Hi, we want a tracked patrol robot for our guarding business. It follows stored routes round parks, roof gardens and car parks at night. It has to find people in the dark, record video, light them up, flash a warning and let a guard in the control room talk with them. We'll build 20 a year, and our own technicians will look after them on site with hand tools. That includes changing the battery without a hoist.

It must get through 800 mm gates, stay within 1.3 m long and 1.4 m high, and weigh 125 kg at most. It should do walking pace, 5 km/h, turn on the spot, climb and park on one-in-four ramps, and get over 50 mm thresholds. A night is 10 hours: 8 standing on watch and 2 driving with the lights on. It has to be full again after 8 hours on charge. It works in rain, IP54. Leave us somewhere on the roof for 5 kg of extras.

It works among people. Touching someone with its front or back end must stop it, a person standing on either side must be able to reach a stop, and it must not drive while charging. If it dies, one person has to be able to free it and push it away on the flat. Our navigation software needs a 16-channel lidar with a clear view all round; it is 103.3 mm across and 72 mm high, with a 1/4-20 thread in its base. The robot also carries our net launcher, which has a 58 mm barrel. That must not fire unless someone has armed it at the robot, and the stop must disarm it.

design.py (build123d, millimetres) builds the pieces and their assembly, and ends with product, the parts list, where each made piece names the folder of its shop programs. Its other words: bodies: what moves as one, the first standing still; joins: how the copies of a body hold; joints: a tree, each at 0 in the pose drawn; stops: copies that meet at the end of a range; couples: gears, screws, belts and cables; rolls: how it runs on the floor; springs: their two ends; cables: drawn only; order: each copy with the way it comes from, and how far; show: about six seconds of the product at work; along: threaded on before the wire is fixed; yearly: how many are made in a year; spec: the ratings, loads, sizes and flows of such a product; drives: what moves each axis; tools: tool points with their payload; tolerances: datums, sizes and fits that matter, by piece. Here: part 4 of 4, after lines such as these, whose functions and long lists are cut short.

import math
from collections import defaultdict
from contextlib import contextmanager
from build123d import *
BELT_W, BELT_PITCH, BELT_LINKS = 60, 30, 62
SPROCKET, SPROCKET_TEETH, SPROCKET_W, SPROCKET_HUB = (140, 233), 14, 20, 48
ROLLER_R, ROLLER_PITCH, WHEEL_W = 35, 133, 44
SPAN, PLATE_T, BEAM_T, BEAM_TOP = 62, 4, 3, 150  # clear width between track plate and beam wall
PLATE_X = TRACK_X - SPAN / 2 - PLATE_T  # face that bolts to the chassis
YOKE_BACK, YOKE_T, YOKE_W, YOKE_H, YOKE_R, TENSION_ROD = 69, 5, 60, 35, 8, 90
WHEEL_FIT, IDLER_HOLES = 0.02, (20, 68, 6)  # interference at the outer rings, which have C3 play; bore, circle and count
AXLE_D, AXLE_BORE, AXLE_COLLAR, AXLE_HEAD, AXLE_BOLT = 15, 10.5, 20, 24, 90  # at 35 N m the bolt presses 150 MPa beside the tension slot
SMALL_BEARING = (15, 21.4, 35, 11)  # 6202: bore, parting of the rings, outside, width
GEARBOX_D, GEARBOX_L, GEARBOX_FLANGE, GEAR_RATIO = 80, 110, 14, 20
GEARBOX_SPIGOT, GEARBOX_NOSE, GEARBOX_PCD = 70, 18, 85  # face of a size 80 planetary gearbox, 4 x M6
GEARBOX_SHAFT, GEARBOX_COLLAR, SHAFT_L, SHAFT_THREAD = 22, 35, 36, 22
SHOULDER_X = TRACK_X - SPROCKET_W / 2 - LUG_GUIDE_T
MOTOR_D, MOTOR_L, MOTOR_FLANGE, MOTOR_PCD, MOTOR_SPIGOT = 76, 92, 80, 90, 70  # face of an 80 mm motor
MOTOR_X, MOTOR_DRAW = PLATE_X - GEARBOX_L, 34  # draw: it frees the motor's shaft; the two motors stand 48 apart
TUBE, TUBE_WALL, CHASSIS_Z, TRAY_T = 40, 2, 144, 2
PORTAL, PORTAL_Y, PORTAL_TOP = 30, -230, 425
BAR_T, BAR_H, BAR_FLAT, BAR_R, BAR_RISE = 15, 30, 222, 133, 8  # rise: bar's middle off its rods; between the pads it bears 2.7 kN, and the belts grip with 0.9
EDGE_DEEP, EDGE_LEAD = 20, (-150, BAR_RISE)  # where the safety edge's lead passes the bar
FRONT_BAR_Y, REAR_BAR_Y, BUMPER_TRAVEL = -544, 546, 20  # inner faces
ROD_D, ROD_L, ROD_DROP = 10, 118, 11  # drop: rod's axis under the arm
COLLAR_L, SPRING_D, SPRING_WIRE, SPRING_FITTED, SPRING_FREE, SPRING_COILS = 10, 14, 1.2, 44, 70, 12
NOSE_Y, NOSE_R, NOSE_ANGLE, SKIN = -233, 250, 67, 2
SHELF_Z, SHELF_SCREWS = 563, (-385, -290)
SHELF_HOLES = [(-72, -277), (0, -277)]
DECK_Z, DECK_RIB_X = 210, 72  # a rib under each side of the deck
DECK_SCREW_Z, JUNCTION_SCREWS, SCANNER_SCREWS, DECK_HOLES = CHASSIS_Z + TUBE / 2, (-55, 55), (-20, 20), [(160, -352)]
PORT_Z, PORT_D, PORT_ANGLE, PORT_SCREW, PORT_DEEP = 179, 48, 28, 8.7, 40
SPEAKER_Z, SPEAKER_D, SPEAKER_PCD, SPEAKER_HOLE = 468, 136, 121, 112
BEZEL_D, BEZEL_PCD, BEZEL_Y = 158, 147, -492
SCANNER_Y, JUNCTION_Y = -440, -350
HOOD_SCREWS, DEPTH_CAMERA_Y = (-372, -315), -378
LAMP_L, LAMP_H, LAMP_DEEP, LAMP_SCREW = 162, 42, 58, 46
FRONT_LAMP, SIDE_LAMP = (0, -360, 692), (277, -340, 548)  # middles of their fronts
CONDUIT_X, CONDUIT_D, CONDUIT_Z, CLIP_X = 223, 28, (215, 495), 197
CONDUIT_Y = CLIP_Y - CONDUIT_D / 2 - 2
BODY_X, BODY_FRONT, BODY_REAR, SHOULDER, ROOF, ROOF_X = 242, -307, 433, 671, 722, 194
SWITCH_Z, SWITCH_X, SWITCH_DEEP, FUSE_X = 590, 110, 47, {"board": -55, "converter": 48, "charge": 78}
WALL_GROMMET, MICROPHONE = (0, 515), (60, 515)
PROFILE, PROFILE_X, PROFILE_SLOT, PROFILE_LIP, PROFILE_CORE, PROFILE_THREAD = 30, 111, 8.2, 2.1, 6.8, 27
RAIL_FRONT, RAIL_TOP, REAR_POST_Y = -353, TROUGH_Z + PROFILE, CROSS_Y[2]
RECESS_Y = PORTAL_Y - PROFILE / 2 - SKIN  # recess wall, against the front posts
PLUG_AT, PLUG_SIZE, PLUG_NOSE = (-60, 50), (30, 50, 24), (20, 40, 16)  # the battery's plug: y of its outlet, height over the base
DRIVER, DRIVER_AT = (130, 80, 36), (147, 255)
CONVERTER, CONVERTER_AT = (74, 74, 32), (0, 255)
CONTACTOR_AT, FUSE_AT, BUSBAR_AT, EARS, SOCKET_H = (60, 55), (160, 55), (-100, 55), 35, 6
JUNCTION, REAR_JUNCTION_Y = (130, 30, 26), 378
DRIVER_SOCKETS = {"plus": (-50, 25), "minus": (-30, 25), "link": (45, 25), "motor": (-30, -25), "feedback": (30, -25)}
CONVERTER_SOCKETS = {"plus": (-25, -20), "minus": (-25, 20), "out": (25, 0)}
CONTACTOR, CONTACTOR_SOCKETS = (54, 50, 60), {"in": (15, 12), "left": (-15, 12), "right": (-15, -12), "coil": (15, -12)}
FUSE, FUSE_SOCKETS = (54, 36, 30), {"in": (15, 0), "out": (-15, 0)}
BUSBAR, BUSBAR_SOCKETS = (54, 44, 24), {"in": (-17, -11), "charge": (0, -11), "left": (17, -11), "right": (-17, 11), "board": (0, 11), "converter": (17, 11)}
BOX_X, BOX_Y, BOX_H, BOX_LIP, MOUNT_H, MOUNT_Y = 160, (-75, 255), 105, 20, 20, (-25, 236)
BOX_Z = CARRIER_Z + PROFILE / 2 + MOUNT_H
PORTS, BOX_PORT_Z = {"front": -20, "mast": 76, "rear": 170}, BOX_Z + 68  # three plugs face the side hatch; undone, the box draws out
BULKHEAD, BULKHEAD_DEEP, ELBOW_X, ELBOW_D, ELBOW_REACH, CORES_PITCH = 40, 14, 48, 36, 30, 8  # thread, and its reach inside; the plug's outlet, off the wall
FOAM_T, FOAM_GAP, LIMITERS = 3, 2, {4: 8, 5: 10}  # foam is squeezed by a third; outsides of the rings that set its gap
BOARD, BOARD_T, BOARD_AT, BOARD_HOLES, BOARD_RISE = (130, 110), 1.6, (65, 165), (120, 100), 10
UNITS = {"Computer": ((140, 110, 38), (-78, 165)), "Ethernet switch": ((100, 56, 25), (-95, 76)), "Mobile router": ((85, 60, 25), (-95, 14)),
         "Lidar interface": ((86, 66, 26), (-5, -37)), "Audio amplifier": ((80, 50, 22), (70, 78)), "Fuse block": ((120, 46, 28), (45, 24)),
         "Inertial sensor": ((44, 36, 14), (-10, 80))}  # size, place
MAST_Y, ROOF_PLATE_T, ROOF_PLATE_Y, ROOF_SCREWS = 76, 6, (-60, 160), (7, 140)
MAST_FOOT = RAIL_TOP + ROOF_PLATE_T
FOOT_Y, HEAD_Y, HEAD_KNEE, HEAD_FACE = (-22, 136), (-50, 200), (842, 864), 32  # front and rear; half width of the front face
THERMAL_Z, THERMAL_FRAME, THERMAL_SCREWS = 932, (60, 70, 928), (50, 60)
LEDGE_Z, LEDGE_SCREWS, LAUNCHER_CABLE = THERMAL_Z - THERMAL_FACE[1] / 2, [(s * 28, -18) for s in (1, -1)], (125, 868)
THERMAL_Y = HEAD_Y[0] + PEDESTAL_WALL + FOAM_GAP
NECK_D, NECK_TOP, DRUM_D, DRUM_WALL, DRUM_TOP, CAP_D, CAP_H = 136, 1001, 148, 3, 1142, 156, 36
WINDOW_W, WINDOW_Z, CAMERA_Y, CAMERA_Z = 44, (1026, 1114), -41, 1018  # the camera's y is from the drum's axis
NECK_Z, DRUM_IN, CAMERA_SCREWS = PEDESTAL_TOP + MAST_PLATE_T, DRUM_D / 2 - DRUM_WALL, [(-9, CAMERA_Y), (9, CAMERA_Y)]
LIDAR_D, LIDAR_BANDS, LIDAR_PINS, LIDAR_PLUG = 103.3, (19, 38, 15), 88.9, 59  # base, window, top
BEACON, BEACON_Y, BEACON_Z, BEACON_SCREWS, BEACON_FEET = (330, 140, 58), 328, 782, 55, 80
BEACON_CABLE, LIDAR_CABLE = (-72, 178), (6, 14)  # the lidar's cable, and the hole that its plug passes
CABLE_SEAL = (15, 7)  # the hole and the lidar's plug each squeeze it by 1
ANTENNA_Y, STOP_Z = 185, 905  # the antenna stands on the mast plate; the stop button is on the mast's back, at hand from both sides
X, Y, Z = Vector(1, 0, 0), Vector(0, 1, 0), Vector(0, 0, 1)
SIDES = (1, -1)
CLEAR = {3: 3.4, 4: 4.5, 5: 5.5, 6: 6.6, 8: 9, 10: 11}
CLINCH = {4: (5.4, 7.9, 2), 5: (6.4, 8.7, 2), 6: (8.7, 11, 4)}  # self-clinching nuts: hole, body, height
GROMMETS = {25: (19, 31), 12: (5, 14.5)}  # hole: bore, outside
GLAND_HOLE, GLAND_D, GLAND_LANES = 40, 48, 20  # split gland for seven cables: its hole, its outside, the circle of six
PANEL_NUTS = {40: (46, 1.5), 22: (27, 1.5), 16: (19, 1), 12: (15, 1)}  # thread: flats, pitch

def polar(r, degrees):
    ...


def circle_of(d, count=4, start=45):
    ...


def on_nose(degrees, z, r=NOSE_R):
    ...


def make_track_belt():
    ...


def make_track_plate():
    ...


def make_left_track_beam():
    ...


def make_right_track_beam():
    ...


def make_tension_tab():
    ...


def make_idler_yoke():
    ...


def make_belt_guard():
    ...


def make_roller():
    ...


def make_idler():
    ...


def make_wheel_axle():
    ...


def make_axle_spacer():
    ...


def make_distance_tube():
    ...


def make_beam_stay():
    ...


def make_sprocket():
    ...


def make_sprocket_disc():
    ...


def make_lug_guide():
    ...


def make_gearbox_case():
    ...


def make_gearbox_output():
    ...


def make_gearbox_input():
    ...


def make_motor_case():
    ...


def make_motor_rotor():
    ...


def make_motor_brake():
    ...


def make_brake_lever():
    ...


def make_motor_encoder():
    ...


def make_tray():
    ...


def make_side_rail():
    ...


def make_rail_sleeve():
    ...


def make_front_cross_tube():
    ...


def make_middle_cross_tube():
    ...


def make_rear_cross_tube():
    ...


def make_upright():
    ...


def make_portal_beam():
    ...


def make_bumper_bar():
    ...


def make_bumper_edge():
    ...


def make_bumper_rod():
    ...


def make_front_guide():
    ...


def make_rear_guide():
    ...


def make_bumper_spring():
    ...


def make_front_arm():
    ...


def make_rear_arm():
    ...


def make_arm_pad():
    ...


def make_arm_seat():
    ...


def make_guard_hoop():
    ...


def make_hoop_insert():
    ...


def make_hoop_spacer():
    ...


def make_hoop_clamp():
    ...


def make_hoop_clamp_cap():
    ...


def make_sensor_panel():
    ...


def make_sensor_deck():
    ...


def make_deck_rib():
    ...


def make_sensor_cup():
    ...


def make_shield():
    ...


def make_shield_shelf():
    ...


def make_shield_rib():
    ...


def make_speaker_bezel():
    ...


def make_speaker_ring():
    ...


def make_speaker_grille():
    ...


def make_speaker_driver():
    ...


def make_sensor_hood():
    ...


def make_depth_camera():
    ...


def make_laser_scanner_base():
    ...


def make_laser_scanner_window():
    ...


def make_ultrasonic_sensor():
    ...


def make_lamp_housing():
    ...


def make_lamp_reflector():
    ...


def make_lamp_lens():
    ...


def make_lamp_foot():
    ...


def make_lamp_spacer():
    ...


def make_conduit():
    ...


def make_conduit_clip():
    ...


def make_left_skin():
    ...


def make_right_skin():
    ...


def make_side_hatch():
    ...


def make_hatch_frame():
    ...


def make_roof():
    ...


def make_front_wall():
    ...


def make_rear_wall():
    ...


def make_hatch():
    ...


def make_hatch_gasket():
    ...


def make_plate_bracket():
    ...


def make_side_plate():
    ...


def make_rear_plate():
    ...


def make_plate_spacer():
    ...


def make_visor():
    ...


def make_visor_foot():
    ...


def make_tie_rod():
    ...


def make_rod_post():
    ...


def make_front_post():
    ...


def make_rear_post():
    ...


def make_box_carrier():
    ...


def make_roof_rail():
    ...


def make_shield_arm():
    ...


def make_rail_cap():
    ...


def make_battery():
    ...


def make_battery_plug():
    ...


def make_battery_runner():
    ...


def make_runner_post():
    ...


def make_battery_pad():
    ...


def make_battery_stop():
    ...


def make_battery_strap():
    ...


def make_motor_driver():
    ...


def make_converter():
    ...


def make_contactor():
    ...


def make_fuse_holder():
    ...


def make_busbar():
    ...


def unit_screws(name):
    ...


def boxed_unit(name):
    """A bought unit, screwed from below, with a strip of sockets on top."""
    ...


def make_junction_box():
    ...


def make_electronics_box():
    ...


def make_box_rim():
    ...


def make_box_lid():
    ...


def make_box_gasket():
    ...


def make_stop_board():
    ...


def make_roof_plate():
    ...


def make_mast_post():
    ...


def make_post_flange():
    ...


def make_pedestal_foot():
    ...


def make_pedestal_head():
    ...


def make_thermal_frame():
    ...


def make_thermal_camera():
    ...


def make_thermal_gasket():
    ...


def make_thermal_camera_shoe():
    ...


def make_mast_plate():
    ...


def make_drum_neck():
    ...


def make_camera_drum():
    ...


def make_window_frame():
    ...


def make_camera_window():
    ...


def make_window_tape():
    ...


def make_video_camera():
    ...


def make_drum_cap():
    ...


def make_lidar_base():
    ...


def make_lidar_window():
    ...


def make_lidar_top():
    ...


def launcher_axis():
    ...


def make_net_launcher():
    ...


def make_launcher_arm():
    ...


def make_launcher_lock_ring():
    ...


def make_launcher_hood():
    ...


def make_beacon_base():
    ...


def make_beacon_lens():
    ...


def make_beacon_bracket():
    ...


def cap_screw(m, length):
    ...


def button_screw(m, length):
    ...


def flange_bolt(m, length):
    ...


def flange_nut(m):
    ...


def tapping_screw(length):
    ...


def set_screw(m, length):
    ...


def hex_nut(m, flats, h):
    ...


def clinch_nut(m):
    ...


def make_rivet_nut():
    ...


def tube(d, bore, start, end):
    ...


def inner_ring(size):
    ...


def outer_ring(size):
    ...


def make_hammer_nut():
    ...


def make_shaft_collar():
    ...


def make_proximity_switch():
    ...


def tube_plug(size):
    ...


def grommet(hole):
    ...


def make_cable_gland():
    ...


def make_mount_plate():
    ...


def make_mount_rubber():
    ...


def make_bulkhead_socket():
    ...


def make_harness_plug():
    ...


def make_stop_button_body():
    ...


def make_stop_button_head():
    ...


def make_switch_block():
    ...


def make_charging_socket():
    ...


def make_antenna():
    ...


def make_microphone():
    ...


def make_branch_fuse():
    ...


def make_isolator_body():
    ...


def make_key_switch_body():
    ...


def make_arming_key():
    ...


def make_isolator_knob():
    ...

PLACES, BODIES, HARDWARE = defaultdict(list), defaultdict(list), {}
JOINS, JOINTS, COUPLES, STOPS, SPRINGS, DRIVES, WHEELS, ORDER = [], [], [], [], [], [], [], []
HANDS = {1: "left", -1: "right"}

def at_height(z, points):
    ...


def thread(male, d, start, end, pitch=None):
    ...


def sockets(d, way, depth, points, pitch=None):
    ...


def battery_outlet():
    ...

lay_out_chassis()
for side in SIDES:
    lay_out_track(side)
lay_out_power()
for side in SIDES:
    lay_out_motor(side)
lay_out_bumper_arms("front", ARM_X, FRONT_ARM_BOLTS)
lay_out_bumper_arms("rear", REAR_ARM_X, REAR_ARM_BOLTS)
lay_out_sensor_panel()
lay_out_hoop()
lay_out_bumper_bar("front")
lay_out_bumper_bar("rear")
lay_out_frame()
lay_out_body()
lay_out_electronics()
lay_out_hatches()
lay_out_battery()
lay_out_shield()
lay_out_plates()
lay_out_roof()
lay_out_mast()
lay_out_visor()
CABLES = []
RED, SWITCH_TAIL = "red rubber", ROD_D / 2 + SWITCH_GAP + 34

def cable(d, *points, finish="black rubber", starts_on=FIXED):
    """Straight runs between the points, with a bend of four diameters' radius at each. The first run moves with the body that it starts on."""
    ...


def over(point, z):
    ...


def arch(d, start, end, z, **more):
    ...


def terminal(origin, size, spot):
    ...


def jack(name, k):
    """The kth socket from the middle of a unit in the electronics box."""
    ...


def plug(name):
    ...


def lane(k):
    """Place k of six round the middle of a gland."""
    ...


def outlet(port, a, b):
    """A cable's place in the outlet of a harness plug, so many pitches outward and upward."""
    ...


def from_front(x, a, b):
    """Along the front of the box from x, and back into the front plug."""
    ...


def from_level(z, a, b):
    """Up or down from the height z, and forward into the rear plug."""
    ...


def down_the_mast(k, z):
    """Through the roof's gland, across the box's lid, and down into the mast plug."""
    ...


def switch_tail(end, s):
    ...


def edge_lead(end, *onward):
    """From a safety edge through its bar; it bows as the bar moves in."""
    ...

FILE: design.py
def wire_power():
    battery = lambda x: battery_outlet().position + X * (PLUG_SIZE[0] / 2 + x)
    fuse, contactor, busbar = ({name: terminal(origin, size, spot) for name, spot in spots.items()} for origin, size, spots in
                               ((FUSE_AT, FUSE, FUSE_SOCKETS), (CONTACTOR_AT, CONTACTOR, CONTACTOR_SOCKETS), (BUSBAR_AT, BUSBAR, BUSBAR_SOCKETS)))
    converter = {name: terminal(CONVERTER_AT, CONVERTER, (-y, x)) for name, (x, y) in CONVERTER_SOCKETS.items()}
    back, bend_y = BODY_REAR - SWITCH_DEEP, BODY_REAR - SWITCH_DEEP - 34
    cable(8, battery(7), battery(7) + Y * 70, over(fuse["in"], battery(0).Z), fuse["in"], finish=RED)
    cable(8, battery(-7), battery(-7) + Y * 45, (-60, PLUG_AT[0] + 45, battery(0).Z), over(busbar["in"], battery(0).Z), busbar["in"])
    for x, z, end in ((9, 385, fuse["out"]), (-9, 322, contactor["in"])):
        cable(8, (x, back, SWITCH_Z - 10), (x, bend_y, SWITCH_Z - 10), (x, bend_y, z), over(end, z), end, finish=RED)
    for name, x, rise, reach in (("board", -9, 10, 18), ("converter", -9, 0, 14), ("charge", 9, 10, 26)):
        cable(3, (x, back, SWITCH_Z + rise), (x, back - reach, SWITCH_Z + rise), (FUSE_X[name], back - reach, SWITCH_Z), (FUSE_X[name], back, SWITCH_Z), finish=RED)
    fused = {name: Vector(x, back + 14, SWITCH_Z - 6) for name, x in FUSE_X.items()}
    cable(3, fused["converter"], over(fused["converter"], 232), over(converter["plus"], 232), converter["plus"], finish=RED)
    arch(3, converter["minus"], busbar["converter"], 286)
    pole = Vector(SWITCH_X - 6, BODY_REAR - 14, SWITCH_Z)
    cable(3, fused["charge"], over(fused["charge"], SWITCH_Z - 30), (pole.X, back + 14, SWITCH_Z - 30), (pole.X, back + 14, SWITCH_Z), pole, finish=RED)
    cable(3, pole + X * 12, (SWITCH_X + 6, back - 2, SWITCH_Z), (68, back - 2, 404), (-20, 150, 404), over(busbar["charge"] + X * 40, 404), over(busbar["charge"], 394), busbar["charge"])
    for d, start, z, spot in ((6, converter["out"], 395, (0, 1)), (3, busbar["board"], 412, (0, -1)), (4, contactor["coil"], 422, (-1, -1))):
        cable(d, start, over(start, z), *from_level(z, *spot))
    feed, key = outlet("rear", 1, 0), outlet("rear", 1, 1)
    cable(3, fused["board"], over(fused["board"], feed.Z), (feed.X, 350, feed.Z), feed, finish=RED)
    cable(4, (-SWITCH_X, back, SWITCH_Z), (-SWITCH_X, back - 20, SWITCH_Z), (-SWITCH_X, back - 20, 635), (key.X, back - 20, 635), (key.X, back - 20, key.Z), key)
    for s, plus_z, minus_z, link_z, spot in ((1, 282, 365, 460, (-1, 0)), (-1, 352, 296, 422, (0, 0))):
        hand, brake_x = HANDS[s], MOTOR_X - MOTOR_L
        driver = {name: terminal((s * DRIVER_AT[0], DRIVER_AT[1]), DRIVER, place) for name, place in DRIVER_SOCKETS.items()}
        arch(7, contactor[hand], driver["plus"], plus_z, finish=RED)
        arch(7, busbar[hand], driver["minus"], minus_z)
        arch(9, driver["motor"], (s * (brake_x + 22), SPROCKET[0], SPROCKET[1] + MOTOR_D / 2 + 10), 325, finish="#d8681c rubber")
        arch(6, driver["feedback"], (s * (brake_x - 18), SPROCKET[0], SPROCKET[1] + MOTOR_D / 2 + 8), 310, finish="#2c7a3c rubber")
        cable(5, driver["link"], over(driver["link"], min(link_z, 422)), *from_level(link_z, *spot))


def wire_rear_bumper():
    port, end = lambda x: Vector(x, REAR_JUNCTION_Y, CHASSIS_Z + JUNCTION[2]), outlet("rear", 1, -1)
    for s in SIDES:
        arch(4, switch_tail("rear", s), port(-45 * s), 200)
    face = Vector(30, REAR_JUNCTION_Y + JUNCTION[1] / 2, CHASSIS_Z + JUNCTION[2] / 2)
    edge_lead("rear", face + Y * 40, face)
    cable(5, port(0), over(port(0), 240), over(port(end.X), 240), over(port(end.X), end.Z), end)


def wire_front():
    low, face = DECK_Z - JUNCTION[2], JUNCTION_Y - JUNCTION[1] / 2
    edge_lead("front", (-125, -440, 117), (-20, JUNCTION_Y - 30, 125), (-20, JUNCTION_Y, 150), (-20, JUNCTION_Y, low))
    for s in SIDES:
        switch = switch_tail("front", s)
        cable(4, switch, switch - X * s * 20, (s * 45, JUNCTION_Y, 135), (s * 45, JUNCTION_Y, low))
        lamp_end = Vector(s * SIDE_LAMP[0], SIDE_LAMP[1] + 45, SIDE_LAMP[2] - LAMP_L / 2)
        cheek = Vector(s * 180, lamp_end.Y, lamp_end.Z - 22)
        cable(4, lamp_end, over(lamp_end, cheek.Z), cheek, over(cheek, 520), *from_front(s * 180, *((1, 0) if s > 0 else (-1, -1))))
    for a in (-PORT_ANGLE, 0, PORT_ANGLE):
        back = NOSE_R + 2 - PORT_DEEP - 10
        cable(4, on_nose(a, PORT_Z, back), on_nose(a, PORT_Z, back - 14), (1.5 * a, face - 14, low + 13), (1.5 * a, face, low + 13))
    riser = lambda s, z: [(s * 160, CONDUIT_Y, 180), (s * CONDUIT_X, CONDUIT_Y, 180), (s * CONDUIT_X, CONDUIT_Y, z)]
    hole, end = Vector(*DECK_HOLES[0]), outlet("front", 1, -1)
    cable(6, (58, JUNCTION_Y, low), (58, JUNCTION_Y, 148), over(hole, 148), over(hole, 262), (160, CONDUIT_Y, 262), *riser(1, end.Z), end - Y * 100, end)
    socket = Vector(0, SCANNER_Y + 26, DECK_Z + SKIN + 30)
    cable(6, socket, socket + Y * 40, (-160, CONDUIT_Y, socket.Z + 20), *riser(-1, BOX_PORT_Z), *from_front(-CONDUIT_X, -1, 0))
    wall = lambda k, y: Vector(WALL_GROMMET[0], y, WALL_GROMMET[1]) + Vector(polar(5, 120 * k + 90)[0], 0, polar(5, 120 * k + 90)[1])
    socket, lamp_end = Vector(0, DEPTH_CAMERA_Y + 38, SHELF_Z + SKIN + 40), Vector(FRONT_LAMP) + Vector(-LAMP_L / 2, 40, -12)
    lamp_hole, camera_hole = (Vector(*p) for p in SHELF_HOLES)
    cable(5, socket, over(camera_hole, socket.Z), wall(0, camera_hole.Y), wall(0, -220), *from_front(0, 0, 1))
    cable(5, lamp_end, lamp_end - X * 26, lamp_end + Vector(-26, 15, -55), over(lamp_hole, 590), over(lamp_hole, wall(1, 0).Z), wall(1, lamp_hole.Y), wall(1, -220), *from_front(-15, 0, 0))
    cable(4, (0, BEZEL_Y + 46, SPEAKER_Z), (0, -400, SPEAKER_Z), wall(2, -320), wall(2, -220), *from_front(20, 0, -1))
    cable(4, (MICROPHONE[0], RECESS_Y + 14, MICROPHONE[1]), (MICROPHONE[0], -210, MICROPHONE[1]), *from_front(MICROPHONE[0], 1, 1))


def wire_mast():
    plug_at, hole = Vector(0, MAST_Y + LIDAR_PLUG, DRUM_TOP + CAP_H), Vector(0, *LAUNCHER_CABLE)
    cable(LIDAR_CABLE[0], plug_at, over(plug_at, 1095), *down_the_mast(5, 1020))
    cable(6, (lane(3)[0], MAST_Y + CAMERA_Y + 18, 1070), (lane(3)[0], MAST_Y + 6, 1070), (lane(3)[0], MAST_Y + 6, 1020), *down_the_mast(3, 970))
    cable(4, (0, THERMAL_Y + 42, THERMAL_Z), (0, 25, THERMAL_Z), (0, 25, hole.Z), *down_the_mast(4, hole.Z))
    tail = launcher_axis().from_local_coords
    cable(5, tail((0, 0, 220)), tail((0, 0, 250)), (100, 180, 850), hole + X * 100, hole + X * 5, *down_the_mast(0, hole.Z))
    cable(4, (0, ANTENNA_Y, NECK_Z - 14), (0, ANTENNA_Y, 936), (0, 132, 936), (0, 132, hole.Z + 5), *down_the_mast(1, hole.Z + 5))
    cable(5, (-6, HEAD_Y[1] - SWITCH_DEEP, STOP_Z), (-6, 138, STOP_Z), (-5, 114, hole.Z - 1), *down_the_mast(2, hole.Z - 1))
    base, hole = Vector(BEACON_CABLE[0], BEACON_Y - 54, BEACON_Z), Vector(*BEACON_CABLE)
    cable(5, base, over(base, 738), over(hole, 738), over(hole, 640), *from_level(640, -1, 1))


def wire_box():
    fuse, switch, computer, lidar, router, amplifier = ((lambda k, name=name: jack(name, k)) for name in ("Fuse block", "Ethernet switch", "Computer", "Lidar interface", "Mobile router", "Audio amplifier"))
    leads = {"front": ((-1, -1, fuse(3)), (0, -1, plug("right lamp")), (1, -1, plug("front sensors")), (-1, 0, switch(3)), (0, 0, plug("front lamp")), (1, 0, plug("left lamp")),
                       (-1, 1, computer(-1)), (0, 1, amplifier(1)), (1, 1, amplifier(2))),
             "mast": ((-1, -1, fuse(2)), (0, -1, plug("stop button")), (1, -1, plug("launcher")), (-1, 0, lidar(2)), (0, 0, switch(2)), (-1, 1, router(2)), (1, 1, computer(-3))),
             "rear": ((-1, -1, plug("key switch")), (0, -1, plug("left driver")), (1, -1, plug("contactor")), (-1, 0, plug("rear bumper")), (0, 0, plug("supply") - X * 2), (1, 0, plug("supply") + X * 2),
                      (0, 1, plug("beacon")), (1, 1, plug("right driver")))}
    inlet = lambda port, a, b: Vector(BOX_X - BULKHEAD_DEEP, PORTS[port] + a * CORES_PITCH, BOX_PORT_Z + b * CORES_PITCH)
    feed = inlet("rear", -1, 1)
    cable(6, feed, feed - X * 16, over(fuse(1), feed.Z + 22), fuse(1))  # the 12 V feed: two cores of 1.5 mm2, as outside the box
    for port, cores in leads.items():
        for a, b, end in cores:
            start = inlet(port, a, b)
            way = [start - X * 12, start + (-24, 0, CORES_PITCH / 2)] if port == "mast" else [start - X * 12]  # between the others' layers
            cable(3, start, *way, over(end, way[-1].Z), end)
    links = ((fuse(-1), computer(4)), (fuse(-2), switch(1)), (fuse(-3), router(1)), (fuse(-4), lidar(0)), (fuse(0), amplifier(-1)), (lidar(-2), switch(0)), (computer(2), switch(-1)),
             (switch(-2), router(-1)), (computer(3), jack("Inertial sensor", 0)), (computer(1), amplifier(-2)), (computer(0), plug("computer")))
    for k, (start, end) in enumerate(links):
        arch(4, start, end, (BOX_Z + 51 if max(start.Z, end.Z) < computer(0).Z else BOX_Z + 82 + 4.5 * (k % 4)))


def wire_charge_interlock():
    """From the charging socket's break contact, down behind the rear post, to the plug of the contactor's coil."""
    contact, coil = Vector(SWITCH_X, BODY_REAR - 14, SWITCH_Z + 5), terminal(CONTACTOR_AT, CONTACTOR, CONTACTOR_SOCKETS["coil"]) + X * 4
    behind, z = REAR_POST_Y + PROFILE, 375
    cable(3, contact, (SWITCH_X, behind, contact.Z), (coil.X + 10, behind, z), (coil.X + 10, coil.Y + 40, z), over(coil, z), coil)


wire_power()
wire_rear_bumper()
wire_front()
wire_mast()
wire_box()
wire_charge_interlock()


def copies(name, piece):
    return [location * piece for location in PLACES[name]]


if __name__ == "__main__":
    assembly = Compound(children=[
        *copies("Tray", make_tray()),  # Tray
        *copies("Side rail", make_side_rail()),  # Side rail
        *copies("Rail sleeve", make_rail_sleeve()),  # Rail sleeve
        *copies("Front cross tube", make_front_cross_tube()),  # Front cross tube
        *copies("Middle cross tube", make_middle_cross_tube()),  # Middle cross tube
        *copies("Rear cross tube", make_rear_cross_tube()),  # Rear cross tube
        *copies("Upright", make_upright()),  # Upright
        *copies("Portal beam", make_portal_beam()),  # Portal beam
        *copies("Arm seat", make_arm_seat()),  # Arm seat
        *copies("Battery stop", make_battery_stop()),  # Battery stop
        *copies("Battery runner", make_battery_runner()),  # Battery runner
        *copies("Runner post", make_runner_post()),  # Runner post
        *copies("Tube plug 40", tube_plug(TUBE)),  # Tube plug 40
        *copies("Tube plug 30", tube_plug(PORTAL)),  # Tube plug 30
        *copies("Rivet nut", make_rivet_nut()),  # Rivet nut
        *copies("Clinch nut M4", clinch_nut(4)),  # Clinch nut M4
        *copies("Clinch nut M5", clinch_nut(5)),  # Clinch nut M5
        *copies("Track plate", make_track_plate()),  # Track plate
        *copies("Tension tab", make_tension_tab()),  # Tension tab
        *copies("Clinch nut M6", clinch_nut(6)),  # Clinch nut M6
        *copies("Left track beam", make_left_track_beam()),  # Left track beam
        *copies("Idler", make_idler()),  # Idler
        *copies("Wheel bearing outer ring", outer_ring(SMALL_BEARING)),  # Wheel bearing outer ring
        *copies("Wheel bearing inner ring", inner_ring(SMALL_BEARING)),  # Wheel bearing inner ring
        *copies("Idler yoke", make_idler_yoke()),  # Idler yoke
        *copies("Tension rod", tube(10, 0, -TENSION_ROD, 0)),  # Tension rod
        *copies("Tension nut", hex_nut(10, 16, 8.4)),  # Tension nut
        *copies("Wheel axle", make_wheel_axle()),  # Wheel axle
        *copies("Axle spacer", make_axle_spacer()),  # Axle spacer
        *copies("Distance tube", make_distance_tube()),  # Distance tube
        *copies("Flange nut M10", flange_nut(10)),  # Flange nut M10
        *copies("Flange nut M8", flange_nut(8)),  # Flange nut M8
        *copies("Beam stay", make_beam_stay()),  # Beam stay
        *copies("Roller", make_roller()),  # Roller
        *copies("Gearbox case", make_gearbox_case()),  # Gearbox case
        *copies("Gearbox output", make_gearbox_output()),  # Gearbox output
        *copies("Gearbox input", make_gearbox_input()),  # Gearbox input
        *copies("Lug guide", make_lug_guide()),  # Lug guide
        *copies("Motor stator", make_motor_case()),  # Motor stator
        *copies("Motor rotor", make_motor_rotor()),  # Motor rotor
        *copies("Motor brake", make_motor_brake()),  # Motor brake
        *copies("Brake lever", make_brake_lever()),  # Brake lever
        *copies("Motor encoder", make_motor_encoder()),  # Motor encoder
        *copies("Sprocket", make_sprocket()),  # Sprocket
        *copies("Track belt", make_track_belt()),  # Track belt
        *copies("Sprocket disc", make_sprocket_disc()),  # Sprocket disc
        *copies("Belt guard", make_belt_guard()),  # Belt guard
        *copies("Right track beam", make_right_track_beam()),  # Right track beam
        *copies("Front arm", make_front_arm()),  # Front arm
        *copies("Arm pad", make_arm_pad()),  # Arm pad
        *copies("Front guide", make_front_guide()),  # Front guide
        *copies("Rear guide", make_rear_guide()),  # Rear guide
        *copies("Shaft collar", make_shaft_collar()),  # Shaft collar
        *copies("Bumper spring", make_bumper_spring()),  # Bumper spring
        *copies("Bumper rod", make_bumper_rod()),  # Bumper rod
        *copies("Bumper switch", make_proximity_switch()),  # Bumper switch
        *copies("Switch nut", hex_nut(8, 13, 4)),  # Switch nut
        *copies("Rear arm", make_rear_arm()),  # Rear arm
        *copies("Sensor deck", make_sensor_deck()),  # Sensor deck
        *copies("Deck rib", make_deck_rib()),  # Deck rib
        *copies("Grommet 25", grommet(25)),  # Grommet 25
        *copies("Junction box", make_junction_box()),  # Junction box
        *copies("Laser scanner base", make_laser_scanner_base()),  # Laser scanner base
        *copies("Laser scanner window", make_laser_scanner_window()),  # Laser scanner window
        *copies("Sensor panel", make_sensor_panel()),  # Sensor panel
        *copies("Sensor cup", make_sensor_cup()),  # Sensor cup
        *copies("Ultrasonic sensor", make_ultrasonic_sensor()),  # Ultrasonic sensor
        *copies("Guard hoop", make_guard_hoop()),  # Guard hoop
        *copies("Hoop insert", make_hoop_insert()),  # Hoop insert
        *copies("Hoop spacer", make_hoop_spacer()),  # Hoop spacer
        *copies("Hoop clamp", make_hoop_clamp()),  # Hoop clamp
        *copies("Hoop clamp cap", make_hoop_clamp_cap()),  # Hoop clamp cap
        *copies("Bumper bar", make_bumper_bar()),  # Bumper bar
        *copies("Bumper edge", make_bumper_edge()),  # Bumper edge
        *copies("Motor driver", make_motor_driver()),  # Motor driver
        *copies("Converter", make_converter()),  # Converter
        *copies("Contactor", make_contactor()),  # Contactor
        *copies("Main fuse", make_fuse_holder()),  # Main fuse
        *copies("Busbar", make_busbar()),  # Busbar
        *copies("Front post", make_front_post()),  # Front post
        *copies("Rear post", make_rear_post()),  # Rear post
        *copies("Box carrier", make_box_carrier()),  # Box carrier
        *copies("Shield arm", make_shield_arm()),  # Shield arm
        *copies("Hammer nut", make_hammer_nut()),  # Hammer nut
        *copies("Conduit", make_conduit()),  # Conduit
        *copies("Conduit clip", make_conduit_clip()),  # Conduit clip
        *copies("Roof", make_roof()),  # Roof
        *copies("Front wall", make_front_wall()),  # Front wall
        *copies("Rear wall", make_rear_wall()),  # Rear wall
        *copies("Left skin", make_left_skin()),  # Left skin
        *copies("Right skin", make_right_skin()),  # Right skin
        *copies("Hatch frame", make_hatch_frame()),  # Hatch frame
        *copies("Cable gland", make_cable_gland()),  # Cable gland
        *copies("Grommet 12", grommet(12)),  # Grommet 12
        *copies("Antenna", make_antenna()),  # Antenna
        *copies("Panel nut M12", hex_nut(12, PANEL_NUTS[12][0], 4)),  # Panel nut M12
        *copies("Microphone", make_microphone()),  # Microphone
        *copies("Stop button body", make_stop_button_body()),  # Stop button body
        *copies("Stop button head", make_stop_button_head()),  # Stop button head
        *copies("Isolator body", make_isolator_body()),  # Isolator body
        *copies("Isolator knob", make_isolator_knob()),  # Isolator knob
        *copies("Charging socket", make_charging_socket()),  # Charging socket
        *copies("Branch fuse", make_branch_fuse()),  # Branch fuse
        *copies("Panel nut M22", hex_nut(22, PANEL_NUTS[22][0], 4)),  # Panel nut M22
        *copies("Panel nut M16", hex_nut(16, PANEL_NUTS[16][0], 4)),  # Panel nut M16
        *copies("Stop button contacts", make_switch_block()),  # Stop button contacts
        *copies("Isolator contacts", make_switch_block()),  # Isolator contacts
        *copies("Key switch body", make_key_switch_body()),  # Key switch body
        *copies("Arming key", make_arming_key()),  # Arming key
        *copies("Key switch contacts", make_switch_block()),  # Key switch contacts
        *copies("Plate bracket", make_plate_bracket()),  # Plate bracket
        *copies("Hardened clinch nut M5", clinch_nut(5)),  # Hardened clinch nut M5
        *copies("Electronics box", make_electronics_box()),  # Electronics box
        *copies("Box rim", make_box_rim()),  # Box rim
        *copies("Board standoff", tube(4.2, 3, 0, BOARD_RISE)),  # Board standoff
        *copies("Mount plate", make_mount_plate()),  # Mount plate
        *copies("Mount rubber", make_mount_rubber()),  # Mount rubber
        *copies("Computer", boxed_unit("Computer")),  # Computer
        *copies("Ethernet switch", boxed_unit("Ethernet switch")),  # Ethernet switch
        *copies("Mobile router", boxed_unit("Mobile router")),  # Mobile router
        *copies("Audio amplifier", boxed_unit("Audio amplifier")),  # Audio amplifier
        *copies("Fuse block", boxed_unit("Fuse block")),  # Fuse block
        *copies("Inertial sensor", boxed_unit("Inertial sensor")),  # Inertial sensor
        *copies("Lidar interface", boxed_unit("Lidar interface")),  # Lidar interface
        *copies("Bulkhead socket", make_bulkhead_socket()),  # Bulkhead socket
        *copies("Harness plug", make_harness_plug()),  # Harness plug
        *copies("Panel nut M40", hex_nut(40, PANEL_NUTS[40][0], 4)),  # Panel nut M40
        *copies("Stop board", make_stop_board()),  # Stop board
        *copies("Box lid", make_box_lid()),  # Box lid
        *copies("Box gasket", make_box_gasket()),  # Box gasket
        *copies("Limiter M4", tube(LIMITERS[4], CLEAR[4], 0, FOAM_GAP)),  # Limiter M4
        *copies("Battery", make_battery()),  # Battery
        *copies("Battery plug", make_battery_plug()),  # Battery plug
        *copies("Battery strap", make_battery_strap()),  # Battery strap
        *copies("Battery pad", make_battery_pad()),  # Battery pad
        *copies("Side hatch", make_side_hatch()),  # Side hatch
        *copies("Hatch", make_hatch()),  # Hatch
        *copies("Hatch gasket", make_hatch_gasket()),  # Hatch gasket
        *copies("Limiter M5", tube(LIMITERS[5], CLEAR[5], 0, FOAM_GAP)),  # Limiter M5
        *copies("Shield", make_shield()),  # Shield
        *copies("Shield shelf", make_shield_shelf()),  # Shield shelf
        *copies("Shield rib", make_shield_rib()),  # Shield rib
        *copies("Speaker bezel", make_speaker_bezel()),  # Speaker bezel
        *copies("Speaker ring", make_speaker_ring()),  # Speaker ring
        *copies("Speaker grille", make_speaker_grille()),  # Speaker grille
        *copies("Speaker driver", make_speaker_driver()),  # Speaker driver
        *copies("Sensor hood", make_sensor_hood()),  # Sensor hood
        *copies("Lamp foot", make_lamp_foot()),  # Lamp foot
        *copies("Lamp housing", make_lamp_housing()),  # Lamp housing
        *copies("Lamp reflector", make_lamp_reflector()),  # Lamp reflector
        *copies("Lamp lens", make_lamp_lens()),  # Lamp lens
        *copies("Depth camera", make_depth_camera()),  # Depth camera
        *copies("Side plate", make_side_plate()),  # Side plate
        *copies("Lamp spacer", make_lamp_spacer()),  # Lamp spacer
        *copies("Plate spacer", make_plate_spacer()),  # Plate spacer
        *copies("Rear plate", make_rear_plate()),  # Rear plate
        *copies("Roof rail", make_roof_rail()),  # Roof rail
        *copies("Rail cap", make_rail_cap()),  # Rail cap
        *copies("Beacon bracket", make_beacon_bracket()),  # Beacon bracket
        *copies("Beacon base", make_beacon_base()),  # Beacon base
        *copies("Beacon lens", make_beacon_lens()),  # Beacon lens
        *copies("Roof plate", make_roof_plate()),  # Roof plate
        *copies("Mast post", make_mast_post()),  # Mast post
        *copies("Post flange", make_post_flange()),  # Post flange
        *copies("Pedestal foot", make_pedestal_foot()),  # Pedestal foot
        *copies("Pedestal head", make_pedestal_head()),  # Pedestal head
        *copies("Insert M5", tube(6, 5, -8, 0)),  # Insert M5
        *copies("Thermal camera", make_thermal_camera()),  # Thermal camera
        *copies("Thermal camera shoe", make_thermal_camera_shoe()),  # Thermal camera shoe
        *copies("Thermal gasket", make_thermal_gasket()),  # Thermal gasket
        *copies("Thermal frame", make_thermal_frame()),  # Thermal frame
        *copies("Mast plate", make_mast_plate()),  # Mast plate
        *copies("Drum neck", make_drum_neck()),  # Drum neck
        *copies("Video camera", make_video_camera()),  # Video camera
        *copies("Camera drum", make_camera_drum()),  # Camera drum
        *copies("Window frame", make_window_frame()),  # Window frame
        *copies("Window tape", make_window_tape()),  # Window tape
        *copies("Camera window", make_camera_window()),  # Camera window
        *copies("Drum cap", make_drum_cap()),  # Drum cap
        *copies("Cable seal", tube(CABLE_SEAL[0], LIDAR_CABLE[0], 0, CABLE_SEAL[1])),  # Cable seal
        *copies("Lidar base", make_lidar_base()),  # Lidar base
        *copies("Lidar window", make_lidar_window()),  # Lidar window
        *copies("Lidar top", make_lidar_top()),  # Lidar top
        *copies("Lidar screw", button_screw(6.35, 12.7)),  # Lidar screw
        *copies("Launcher hood", make_launcher_hood()),  # Launcher hood
        *copies("Launcher arm", make_launcher_arm()),  # Launcher arm
        *copies("Net launcher", make_net_launcher()),  # Net launcher
        *copies("Launcher lock ring", make_launcher_lock_ring()),  # Launcher lock ring
        *copies("Rod post", make_rod_post()),  # Rod post
        *copies("Tie rod", make_tie_rod()),  # Tie rod
        *copies("Visor foot", make_visor_foot()),  # Visor foot
        *copies("Visor", make_visor()),  # Visor
        *copies("Button screw M4x8, lock patch", button_screw(4, 8)),  # Button screw M4x8, lock patch
        *copies("Button screw M4x10, lock patch", button_screw(4, 10)),  # Button screw M4x10, lock patch
        *copies("Button screw M5x8, lock patch", button_screw(5, 8)),  # Button screw M5x8, lock patch
        *copies("Button screw M5x10, lock patch", button_screw(5, 10)),  # Button screw M5x10, lock patch
        *copies("Button screw M5x12, lock patch", button_screw(5, 12)),  # Button screw M5x12, lock patch
        *copies("Button screw M5x16, lock patch", button_screw(5, 16)),  # Button screw M5x16, lock patch
        *copies("Button screw M5x25, lock patch", button_screw(5, 25)),  # Button screw M5x25, lock patch
        *copies("Button screw M6x8, lock patch", button_screw(6, 8)),  # Button screw M6x8, lock patch
        *copies("Button screw M6x25, lock patch", button_screw(6, 25)),  # Button screw M6x25, lock patch
        *copies("Button screw M6x40, lock patch", button_screw(6, 40)),  # Button screw M6x40, lock patch
        *copies("Button screw M8x20, lock patch", button_screw(8, 20)),  # Button screw M8x20, lock patch
        *copies("Button screw M8x30, lock patch", button_screw(8, 30)),  # Button screw M8x30, lock patch
        *copies("Cap screw M3x8, lock patch", cap_screw(3, 8)),  # Cap screw M3x8, lock patch
        *copies("Cap screw M4x12, lock patch", cap_screw(4, 12)),  # Cap screw M4x12, lock patch
        *copies("Cap screw M4x25, lock patch", cap_screw(4, 25)),  # Cap screw M4x25, lock patch
        *copies("Cap screw M4x30, lock patch", cap_screw(4, 30)),  # Cap screw M4x30, lock patch
        *copies("Cap screw M5x20, lock patch", cap_screw(5, 20)),  # Cap screw M5x20, lock patch
        *copies("Cap screw M5x25, lock patch", cap_screw(5, 25)),  # Cap screw M5x25, lock patch
        *copies("Cap screw M5x30, lock patch", cap_screw(5, 30)),  # Cap screw M5x30, lock patch
        *copies("Cap screw M6x16, lock patch", cap_screw(6, 16)),  # Cap screw M6x16, lock patch
        *copies("Cap screw M6x25, lock patch", cap_screw(6, 25)),  # Cap screw M6x25, lock patch
        *copies("Cap screw M6x40, lock patch", cap_screw(6, 40)),  # Cap screw M6x40, lock patch
        *copies("Cap screw M6x55, lock patch", cap_screw(6, 55)),  # Cap screw M6x55, lock patch
        *copies("Cap screw M8x20, lock patch", cap_screw(8, 20)),  # Cap screw M8x20, lock patch
        *copies("Cap screw M8x40, lock patch", cap_screw(8, 40)),  # Cap screw M8x40, lock patch
        *copies("Cap screw M10x20, lock patch", cap_screw(10, 20)),  # Cap screw M10x20, lock patch
        *copies("Flange bolt M6x10, lock patch", flange_bolt(6, 10)),  # Flange bolt M6x10, lock patch
        *copies("Flange bolt M6x25, lock patch", flange_bolt(6, 25)),  # Flange bolt M6x25, lock patch
        *copies("Flange bolt M8x80, lock patch", flange_bolt(8, 80)),  # Flange bolt M8x80, lock patch
        *copies("Flange bolt M10x90, lock patch", flange_bolt(10, 90)),  # Flange bolt M10x90, lock patch
        *copies("Set screw M4x6, lock patch", set_screw(4, 6)),  # Set screw M4x6, lock patch
        *copies("Set screw M5x5, lock patch", set_screw(5, 5)),  # Set screw M5x5, lock patch
        *copies("Tapping screw 3.5x9.5", tapping_screw(9.5)),  # Tapping screw 3.5x9.5
        *copies("Tapping screw 3.5x13", tapping_screw(13)),  # Tapping screw 3.5x13
        *copies("Tapping screw 3.5x16", tapping_screw(16)),  # Tapping screw 3.5x16
        *copies("Tapping screw 3.5x25", tapping_screw(25)),  # Tapping screw 3.5x25
        *copies("Tapping screw 3.5x32", tapping_screw(32)),  # Tapping screw 3.5x32
    ])


def made(material, finish, *names):
    return {name: {"folder": name.lower().replace(" ", "_"), "material": material, "finish": finish} for name in names}


def bought(what, material, parts, *threads):
    """The parts of one bought unit, each with its finish and grams; the lists of threads belong to them in turn."""
    pieces = {name: {"bought": what, "material": material, "finish": finish, "grams": grams} for name, (finish, grams) in parts.items()}
    for piece, own in zip(pieces.values(), threads):
        piece["threads"] = own
    return pieces


def unit_threads(name):
    return sockets(4, Z, 9, [(x - UNITS[name][1][0], 0, 0) for x, _ in unit_screws(name)])


def neck(d, length, pitch):
    return [thread(True, d, (0, 0, 0), (0, 0, -length), pitch)]


STEEL, SHEET, BAR, STAINLESS = "mild steel S235", "aluminium 5052-H32", "aluminium 6061-T6", "stainless steel 304"
DARK, BLACK, WHITE, SMOKE = "#2b2d30 paint", "#141414 paint", "#f2f2ee paint", "#2a2c33 clear"

product = {
    "name": "Tracked outdoor patrol robot",
    "yearly": 20,
    "pieces": {
        **made(STEEL, DARK, "Tray", "Side rail", "Rail sleeve", "Front cross tube", "Middle cross tube", "Rear cross tube", "Upright", "Portal beam",
               "Track plate", "Left track beam", "Right track beam", "Tension tab", "Belt guard", "Battery runner", "Runner post", "Battery strap", "Battery stop", "Arm seat"),
        **made("stainless steel 303", "stainless steel", "Bumper rod"),
        **made(STAINLESS, "stainless steel", "Idler yoke", "Guard hoop", "Plate bracket", "Tie rod", "Bumper spring", "Sensor hood", "Launcher hood"),
        **made("acetal (POM)", "black plastic", "Front guide", "Rear guide"),
        **made(BAR, "#3a3c40 anodised aluminium", "Roller", "Idler", "Sprocket"),
        **made(BAR, "aluminium", "Wheel axle", "Axle spacer", "Distance tube", "Beam stay", "Lug guide"),
        **made(BAR, "aluminium", "Front arm", "Rear arm", "Bumper bar", "Hoop spacer", "Hoop insert", "Hoop clamp", "Hoop clamp cap", "Lamp spacer", "Plate spacer", "Rod post", "Mast post"),
        **made("aluminium 6063-T6", "aluminium", "Front post", "Rear post", "Box carrier", "Roof rail", "Shield arm"),
        **made(SHEET, WHITE, "Shield", "Shield shelf", "Shield rib", "Left skin", "Right skin", "Roof", "Front wall", "Rear wall", "Hatch", "Side hatch", "Hatch frame", "Roof plate", "Beacon bracket"),
        **made(SHEET, BLACK, "Sensor panel", "Sensor deck", "Mast plate", "Thermal frame", "Rail cap"),
        **made(SHEET, "#8d9094 paint", "Sprocket disc", "Electronics box", "Box rim"),
        **made(SHEET, "aluminium", "Box lid", "Post flange"),
        **made("PA12", WHITE, "Pedestal foot", "Pedestal head", "Camera drum"),
        **made("PA12", "#9a9da1 paint", "Sensor cup", "Speaker bezel", "Visor foot"),
        **made("PA12", "#45484d paint", "Drum neck", "Drum cap"),
        **made("PA12", BLACK, "Window frame", "Lamp foot", "Speaker ring", "Launcher arm"),
        **made("PC", "#41444c plastic", "Side plate", "Rear plate"),
        **made("acrylic", SMOKE, "Visor"),
        **made("acrylic", "clear", "Camera window"),
        **made("rubber EPDM", "black rubber", "Arm pad"),
        **made("foam", "black foam", "Window tape", "Hatch gasket", "Box gasket", "Thermal gasket", "Battery pad"),  # closed-cell
        **made("FR4", "green", "Stop board"),
        **made(SHEET, BLACK, "Deck rib"),
        **HARDWARE,
        **bought("sealed ball bearing 6202-2RS C3, 15 x 35 x 11", "bearing steel 100Cr6", {"Wheel bearing outer ring": ("steel", 32), "Wheel bearing inner ring": ("steel", 13)}),
        **{name: piece for m, grams in ((8, 7), (10, 13))
           for name, piece in bought(f"serrated flange nut M{m}, class 8, zinc plated, DIN 6923", "steel", {f"Flange nut M{m}": ("zinc steel", grams)}, sockets(m, Z, m, [(0, 0, 0)])).items()},
        **{f"Clinch nut M{m}": {"bought": f"CLINCH M{m}"} for m in CLINCH},
        "Hardened clinch nut M5": {"bought": "CLINCH M5", "material": "precipitation-hardened stainless steel", "finish": "stainless steel"},  # the grade for stainless sheet, in the plate brackets
        "Tension rod": {"bought": f"ROD M10x{TENSION_ROD}", "material": STAINLESS, "finish": "stainless steel"},
        "Tension nut": {"bought": "ISO4032 M10"},
        "Switch nut": {"bought": "ISO4035 M8x1", "finish": "stainless steel"},
        "Board standoff": {"bought": f"STANDOFF M3x{BOARD_RISE}"},
        "Insert M5": {"bought": "INSERT M5x8"},
        # Two steel-cored lugs are in mesh. At the peak's 778 N their flanks lift the belt with 194 N; its two runs, set to 400 N, hold it down with over 350.
        **bought(f"rubber track {BELT_W} x {BELT_PITCH} x {BELT_LINKS} with steel cords and a steel core in each lug", "rubber NR", {"Track belt": ("black rubber", 3100)}),
        **bought("brushless motor 24 V 600 W 4000 rpm 1.43 N m with Hall sensors, 1000 line encoder, 2 N m brake 10 W, latching hand release and its switch, IP65", "aluminium",
                 {"Motor stator": (BLACK, 1700), "Motor rotor": ("steel", 650), "Motor brake": (BLACK, 600), "Brake lever": ("#c0281e paint", 70), "Motor encoder": ("black plastic", 50)}),
        **bought(f"planetary gearbox size 80, two stages, {GEAR_RATIO}:1, 120 N m, taper roller output bearings for 5 kN, IP65", "steel",
                 {"Gearbox case": ("aluminium", 2000), "Gearbox output": ("steel", 600), "Gearbox input": ("steel", 200)},
                 sockets(6, -Z, GEARBOX_FLANGE, at_height(0, circle_of(GEARBOX_PCD))) + sockets(5, Z, GEARBOX_FLANGE, at_height(-GEARBOX_L, circle_of(MOTOR_PCD))),
                 sockets(8, -Z, SHAFT_THREAD, [(0, 0, SHOULDER_X - PLATE_X + SHAFT_L)])),
        **bought("hammer nut for profile 30, slot 8, M5", "steel", {"Hammer nut": ("zinc steel", 3)}, sockets(5, -Z, 5.8, [(0, 0, 1.6)])),
        **bought("shaft collar 10 x 20 x 10, DIN 705 A", STAINLESS, {"Shaft collar": ("stainless steel", 18)}, sockets(5, X, 5, [(ROD_D / 2, 0, COLLAR_L / 2)])),
        **bought("inductive proximity switch M8 x 1, 2 mm range, 24 V, normally closed", STAINLESS, {"Bumper switch": ("stainless steel", 12)}, [thread(True, 8, (0, 0, 0), (0, 0, 30), 1)]),

        **bought(f"safety edge {BAR_H} x {EDGE_DEEP} with a normally closed contact chain, 24 V, trips at 50 N, self-adhesive, IP65", "rubber EPDM", {"Bumper edge": ("black rubber", 500)}),
        **bought("M5 rivet nut with a flat head, for walls to 3 mm", "steel", {"Rivet nut": ("zinc steel", 1.6)}, sockets(5, -Z, 5.5, [(0, 0, -4.5)])),
        **{name: piece for size in (TUBE, PORTAL)
           for name, piece in bought(f"square tube plug {size} x {size} x {TUBE_WALL}", "LDPE", {f"Tube plug {size}": ("black plastic", size / 6)}).items()},
        **{name: piece for m, d in LIMITERS.items()
           for name, piece in bought(f"spacer ring {d} x {CLEAR[m]} x {FOAM_GAP}", STAINLESS, {f"Limiter M{m}": ("stainless steel", 0.7)}).items()},
        **bought(f"split entry gland for a {GLAND_HOLE} mm hole, seven cables of 3 to 6 mm", "TPE", {"Cable gland": ("black rubber", 10)}),
        **bought("vibration mount 20 x 20 with two M6 sockets", "rubber NR", {"Mount plate": ("zinc steel", 6), "Mount rubber": ("black rubber", 6)}, sockets(6, Z, 7, [(0, 0, 0)])),
        **{name: piece for hole, (bore, _) in GROMMETS.items()
           for name, piece in bought(f"rubber grommet for a {hole} mm hole, {hole} x {bore}, 2 mm panel", "rubber EPDM", {f"Grommet {hole}": ("black rubber", hole / 8)}).items()},
        **{name: piece for d, (flats, pitch) in PANEL_NUTS.items()
           for name, piece in bought(f"panel nut M{d} x {pitch}", "brass", {f"Panel nut M{d}": ("nickel", round(0.029 * flats ** 2 - 0.026 * d ** 2))}, sockets(d, Z, 4, [(0, 0, 0)], pitch)).items()},
        **bought("corrugated conduit 28 x 23, cut to length", "PA6", {"Conduit": ("black plastic", 35)}),
        **bought("P-clip 28 mm, rubber lined", STAINLESS, {"Conduit clip": ("black rubber", 14)}),
        **bought("sealed lithium iron phosphate battery 25.6 V 60 Ah with protection board, thermistor, two handles and a touch-safe 120 A plug, IP65", "ABS",
                 {"Battery": ("black plastic", 14400), "Battery plug": ("#8d9094 plastic", 60)}),
        **bought("sealed brushless motor driver 24 V 30 A, 60 A peak, with torque-off and two limit inputs and a brake output, IP67", "aluminium", {"Motor driver": ("black anodised aluminium", 450)}),
        **bought("potted DC converter 24 V to 12 V 15 A, IP67", "aluminium", {"Converter": ("aluminium", 280)}),
        **bought("sealed contactor 24 V coil 4 W, 100 A, IP67", "PA6-GF30", {"Contactor": ("black plastic", 350)}),
        **bought("fuse 80 A in a sealed holder, IP67", "PA6-GF30", {"Main fuse": ("black plastic", 80)}),
        **bought("busbar 150 A in a sealed case, six ways, IP67", "PA6-GF30", {"Busbar": ("black plastic", 110)}),
        **bought("battery isolator switch 24 V 100 A, 22 mm", "PA6-GF30", {"Isolator body": ("black plastic", 35), "Isolator knob": ("#c0281e plastic", 10), "Isolator contacts": ("black plastic", 90)}, neck(22, 13, 1.5)),
        **bought("latching emergency stop switch for a 22 mm hole, red mushroom head, 2 NC", "PA6",
                 {"Stop button body": ("#e8c410 plastic", 18), "Stop button head": ("#c0281e plastic", 16), "Stop button contacts": ("black plastic", 30)}, neck(22, 13, 1.5)),
        **bought("arming key switch for a 22 mm hole, 1 NO, 24 V 2 A, key trapped when on, IP65", "PA6",
                 {"Key switch body": ("black plastic", 30), "Arming key": ("nickel", 12), "Key switch contacts": ("black plastic", 20)}, neck(22, 13, 1.5)),
        **bought("coded hybrid bulkhead connector M40 with elbow plug, for power, data and coax, IP67", "PA6-GF30",
                 {"Bulkhead socket": ("black plastic", 60), "Harness plug": ("#55585c plastic", 110)}, neck(BULKHEAD, BULKHEAD_DEEP, 1.5)),
        **bought(f"split cable seal {CABLE_SEAL[0]} x {CABLE_SEAL[1]}, for a 6 mm cable", "rubber EPDM", {"Cable seal": ("black rubber", 1)}),
        **bought("fuse 10 A in a capped panel holder, M12", "PBT-GF30", {"Branch fuse": ("black plastic", 10)}, neck(12, SWITCH_DEEP, 1)),
        **bought("charging socket 16 mm, 2 poles 10 A and a break contact 24 V 1 A that the plug opens, with cap, IP65", "brass", {"Charging socket": ("nickel", 22)}, neck(16, 14, 1)),
        **bought("mobile and satellite puck antenna, M12 stud", "ASA", {"Antenna": ("black plastic", 70)}, neck(12, 14, 1)),
        **bought("sealed panel microphone, M12", "aluminium", {"Microphone": ("black anodised aluminium", 12)}, neck(12, 14, 1)),
        **bought("fanless computer 12 V 30 W", "aluminium", {"Computer": ("black anodised aluminium", 850)}, unit_threads("Computer")),
        **bought("Ethernet switch 12 V 3 W, 5 ports", "steel", {"Ethernet switch": (BLACK, 220)}, unit_threads("Ethernet switch")),
        **bought("mobile router 12 V 4 W", "aluminium", {"Mobile router": ("aluminium", 170)}, unit_threads("Mobile router")),
        **bought("lidar interface box 12 V, power and Ethernet", "ABS", {"Lidar interface": ("black plastic", 120)}, unit_threads("Lidar interface")),
        **bought("audio amplifier 12 V 20 W with microphone input", "aluminium", {"Audio amplifier": ("black anodised aluminium", 120)}, unit_threads("Audio amplifier")),
        **bought("blade fuse block 12 V, 8 ways with return bar", "PA6-GF30", {"Fuse block": ("black plastic", 170)}, unit_threads("Fuse block")),
        **bought("inertial sensor 5 V, USB", "aluminium", {"Inertial sensor": ("#c0281e paint", 35)}, unit_threads("Inertial sensor")),
        **bought("sensor junction box, 8 ports, IP67", "PA6-GF30", {"Junction box": ("black plastic", 140)}, sockets(4, -Z, 9, [(x, 0, 0) for x in JUNCTION_SCREWS])),
        **bought("2D laser scanner 12 V 4 W, Ethernet, IP65", "PC", {"Laser scanner base": ("#2448a8 plastic", 160), "Laser scanner window": ("black plastic", 50)},
                 sockets(4, Z, 8, [(x, 0, 0) for x in SCANNER_SCREWS])),
        **bought("sealed ultrasonic range sensor 24 V, RS-485", "PBT-GF30", {"Ultrasonic sensor": ("#55585c plastic", 20)}),
        **bought("sealed depth camera 5 V 3 W, USB, IP65", "aluminium", {"Depth camera": (BLACK, 350)}, sockets(4, Z, 8, [(s * 30, 0, 0) for s in SIDES])),
        **bought("marine speaker 4 ohm 20 W, 136 mm", "ASA", {"Speaker grille": ("#eceaf0 plastic", 70), "Speaker driver": ("#cfcfd4 plastic", 430)}),
        **bought("LED work lamp 24 V 18 W with a sealed plug", "aluminium", {"Lamp housing": (BLACK, 300), "Lamp reflector": ("chrome", 34), "Lamp lens": ("clear", 6)},
                 sockets(6, Y, 14, [(0, -LAMP_H / 2, -LAMP_SCREW)])),
        **bought("LED beacon bar 24 V 15 W, red", "PC", {"Beacon base": ("black plastic", 500), "Beacon lens": ("#b0101c plastic", 450)},
                 sockets(6, Z, 8, [(s * BEACON_SCREWS, 0, 0) for s in SIDES])),
        **bought("sealed thermal camera 5 V 1 W, USB, IP67", "aluminium", {"Thermal camera": (BLACK, 110), "Thermal camera shoe": ("#d8c81c plastic", 4)}),
        **bought("network video camera 12 V 4 W", "ABS", {"Video camera": ("black plastic", 160)}, sockets(4, Z, 9, [(x, 0, 0) for x, _ in CAMERA_SCREWS])),
        **bought("16 channel lidar 12 V 8 W, Ethernet", "aluminium", {"Lidar base": ("aluminium", 330), "Lidar window": ("#0c1a38 plastic", 380), "Lidar top": ("aluminium", 120)},
                 sockets(6.35, Z, 9, [(0, 0, 0)], 1.27)),
        **bought("button screw 1/4-20 x 1/2 with locking patch", STAINLESS, {"Lidar screw": ("stainless steel", 4)}, neck(6.35, 12.7, 1.27)),
        **bought("net launcher with a 24 V trigger", "ABS", {"Net launcher": ("black plastic", 800), "Launcher lock ring": ("#d8c81c plastic", 12)}),
    },
    "bodies": dict(BODIES),  # each tension rod's nut and lock nut are turned one after the other; they move as one body
    "joins": JOINS,  # rivet nuts fold behind the wall (crimp), brass inserts are set hot (press), and grommets and glands are squeezed into their holes (snap)
    "joints": JOINTS,  # a tensioner slides only while its two axle bolts are slack; tight, they clamp it as well as the nuts do
    "stops": STOPS,
    "couples": COUPLES,
    "springs": SPRINGS,
    "drives": DRIVES,
    "tools": [{"on": "Roof plate-1", "at": [0, MAST_Y, MAST_FOOT], "payload_kg": 5}],  # an estimate for options on the roof
    "rolls": {"along": [0, -1, 0], "wheels": WHEELS, "driven_by": "left track"},
    # Battery rail, 25.6 V, 68 A rated: battery, 80 A main fuse, isolator, contactor, both motor drivers; it returns through the busbar.
    # Charging, 29.2 V, 7 A, from an outside charger: socket, 10 A fuse, the isolator's live terminal, main fuse, battery; it returns through the busbar.
    # A two-core lead puts the socket's break contact in series with the contactor's coil, at the coil's plug: with the charger plugged in, the drivers are dead and the brakes set.
    # Each driver feeds its motor (30 A, 60 A peak) by the power cable. The feedback cable holds brake, Hall sensors, encoder and the hand release's switch, which bars the drive.
    # Auxiliary rail, 25.6 V, 4.5 A: isolator, 10 A fuse, stop board with its own 7 A fuse, and from there contactor coil, both brakes, three lamps, beacon, launcher,
    # bumper switches, safety edges and three ultrasonic sensors; it returns through the busbar.
    # Stop, two channels: one contact of the button lies in the contactor's coil circuit; the other feeds the drivers' torque-off inputs and the brakes. A relay breaks both
    # when the controller's pulse fails for 0.1 s. The drivers report their supply, so that a welded contactor is found at the next start.
    # Each bumper's safety edge and two switches lie in series in its junction box. Through the stop board, either chain opens the forward and reverse limit inputs of both drivers;
    # the guard's release closes the two that lead away from the touch.
    # Edge and stroke give 28 mm, which stops the robot from 0.3 m/s (23 mm); the edge alone gives 8, enough from 0.1 m/s. The drivers hold it to 0.1 m/s in reverse,
    # and the computer holds turns on the spot to 9 degrees a second; ahead, scanner and sonars slow it to 0.1 m/s within 1 m of anything.
    # Launcher: stop button, watchdog relay, key switch, arming relay and the firing transistor lie in series, and its plug fits no other socket.
    # 12 V rail, 5.5 A of 15: isolator, 10 A fuse, converter, fuse block, and from there a lead each to computer, Ethernet switch, router, amplifier, scanner, video camera
    # and the lidar's interface box, which feeds the lidar. The switch carries data only.
    # 5 V, 0.9 A a port, from the computer's USB: thermal camera, depth camera, inertial sensor. Speaker and microphone hang on the amplifier, the antenna on the router.
    # The computer commands the stop board by USB; the board's own serial port runs RS-485 to drivers and sonars. All that enters the box passes its front, mast or rear plug.
    # The battery and charging rails and the feeds of stop board and converter are drawn core by core. Every other cable holds its feed, return and signals in one sheath; small plugs and ties are left off
    "cables": CABLES,
    "order": ORDER,  # each endless belt is slipped on sideways, slack, with the robot on blocks; it stands as wound
    "show": [{"light": True, "seconds": 0.5},
             {"move": {"left track": 540, "right track": 540}, "seconds": 2, "steady": True},
             {"move": {"front bumper": BUMPER_TRAVEL}, "seconds": 0.5},
             {"move": {"left track": 360, "right track": 360, "front bumper": 0}, "seconds": 1},
             {"move": {"left track": 720, "right track": 0}, "seconds": 2}],
    "tolerances": {
        **{name: {"general": "ISO 2768-mK", "features": [{"at": [0, (SMALL_BEARING[2] - WHEEL_FIT) / 2, s * (WHEEL_W - SMALL_BEARING[3]) / 2], "size": "JS7"} for s in SIDES]
                  + [{"at": [0, 16, s * (WHEEL_W / 2 - SMALL_BEARING[3])], "place": 0.05} for s in SIDES]} for name in ("Roller", "Idler")},
        "Distance tube": {"general": "ISO 2768-fH", "datums": [[0, 9, 0]], "features": [{"at": [0, 9, WHEEL_W - 2 * SMALL_BEARING[3]], "place": 0.05}]},
        "Wheel axle": {"general": "ISO 2768-fH", "features": [{"at": [0, (AXLE_D - 0.02) / 2, SPAN / 2], "size": "js7"}]},
        "Sprocket": {"general": "ISO 2768-mK", "features": [{"at": [0, GEARBOX_SHAFT / 2, SPROCKET_W], "size": "H7"}]}},
    "spec": {"size": [729, 1160, 1250], "grams": 115000, "volts": 25.6, "watts": 130, "run_hours": 10, "use": "vehicle, outdoor",  # watts: a night's mean of 8 h on watch at 66 W and 2 h of lit rounds at 385 W
             "ip": 54},  # all that is live sits in the electronics box, the mast or a sealed unit, or high under the roof; the body is a rain cover, open below
}
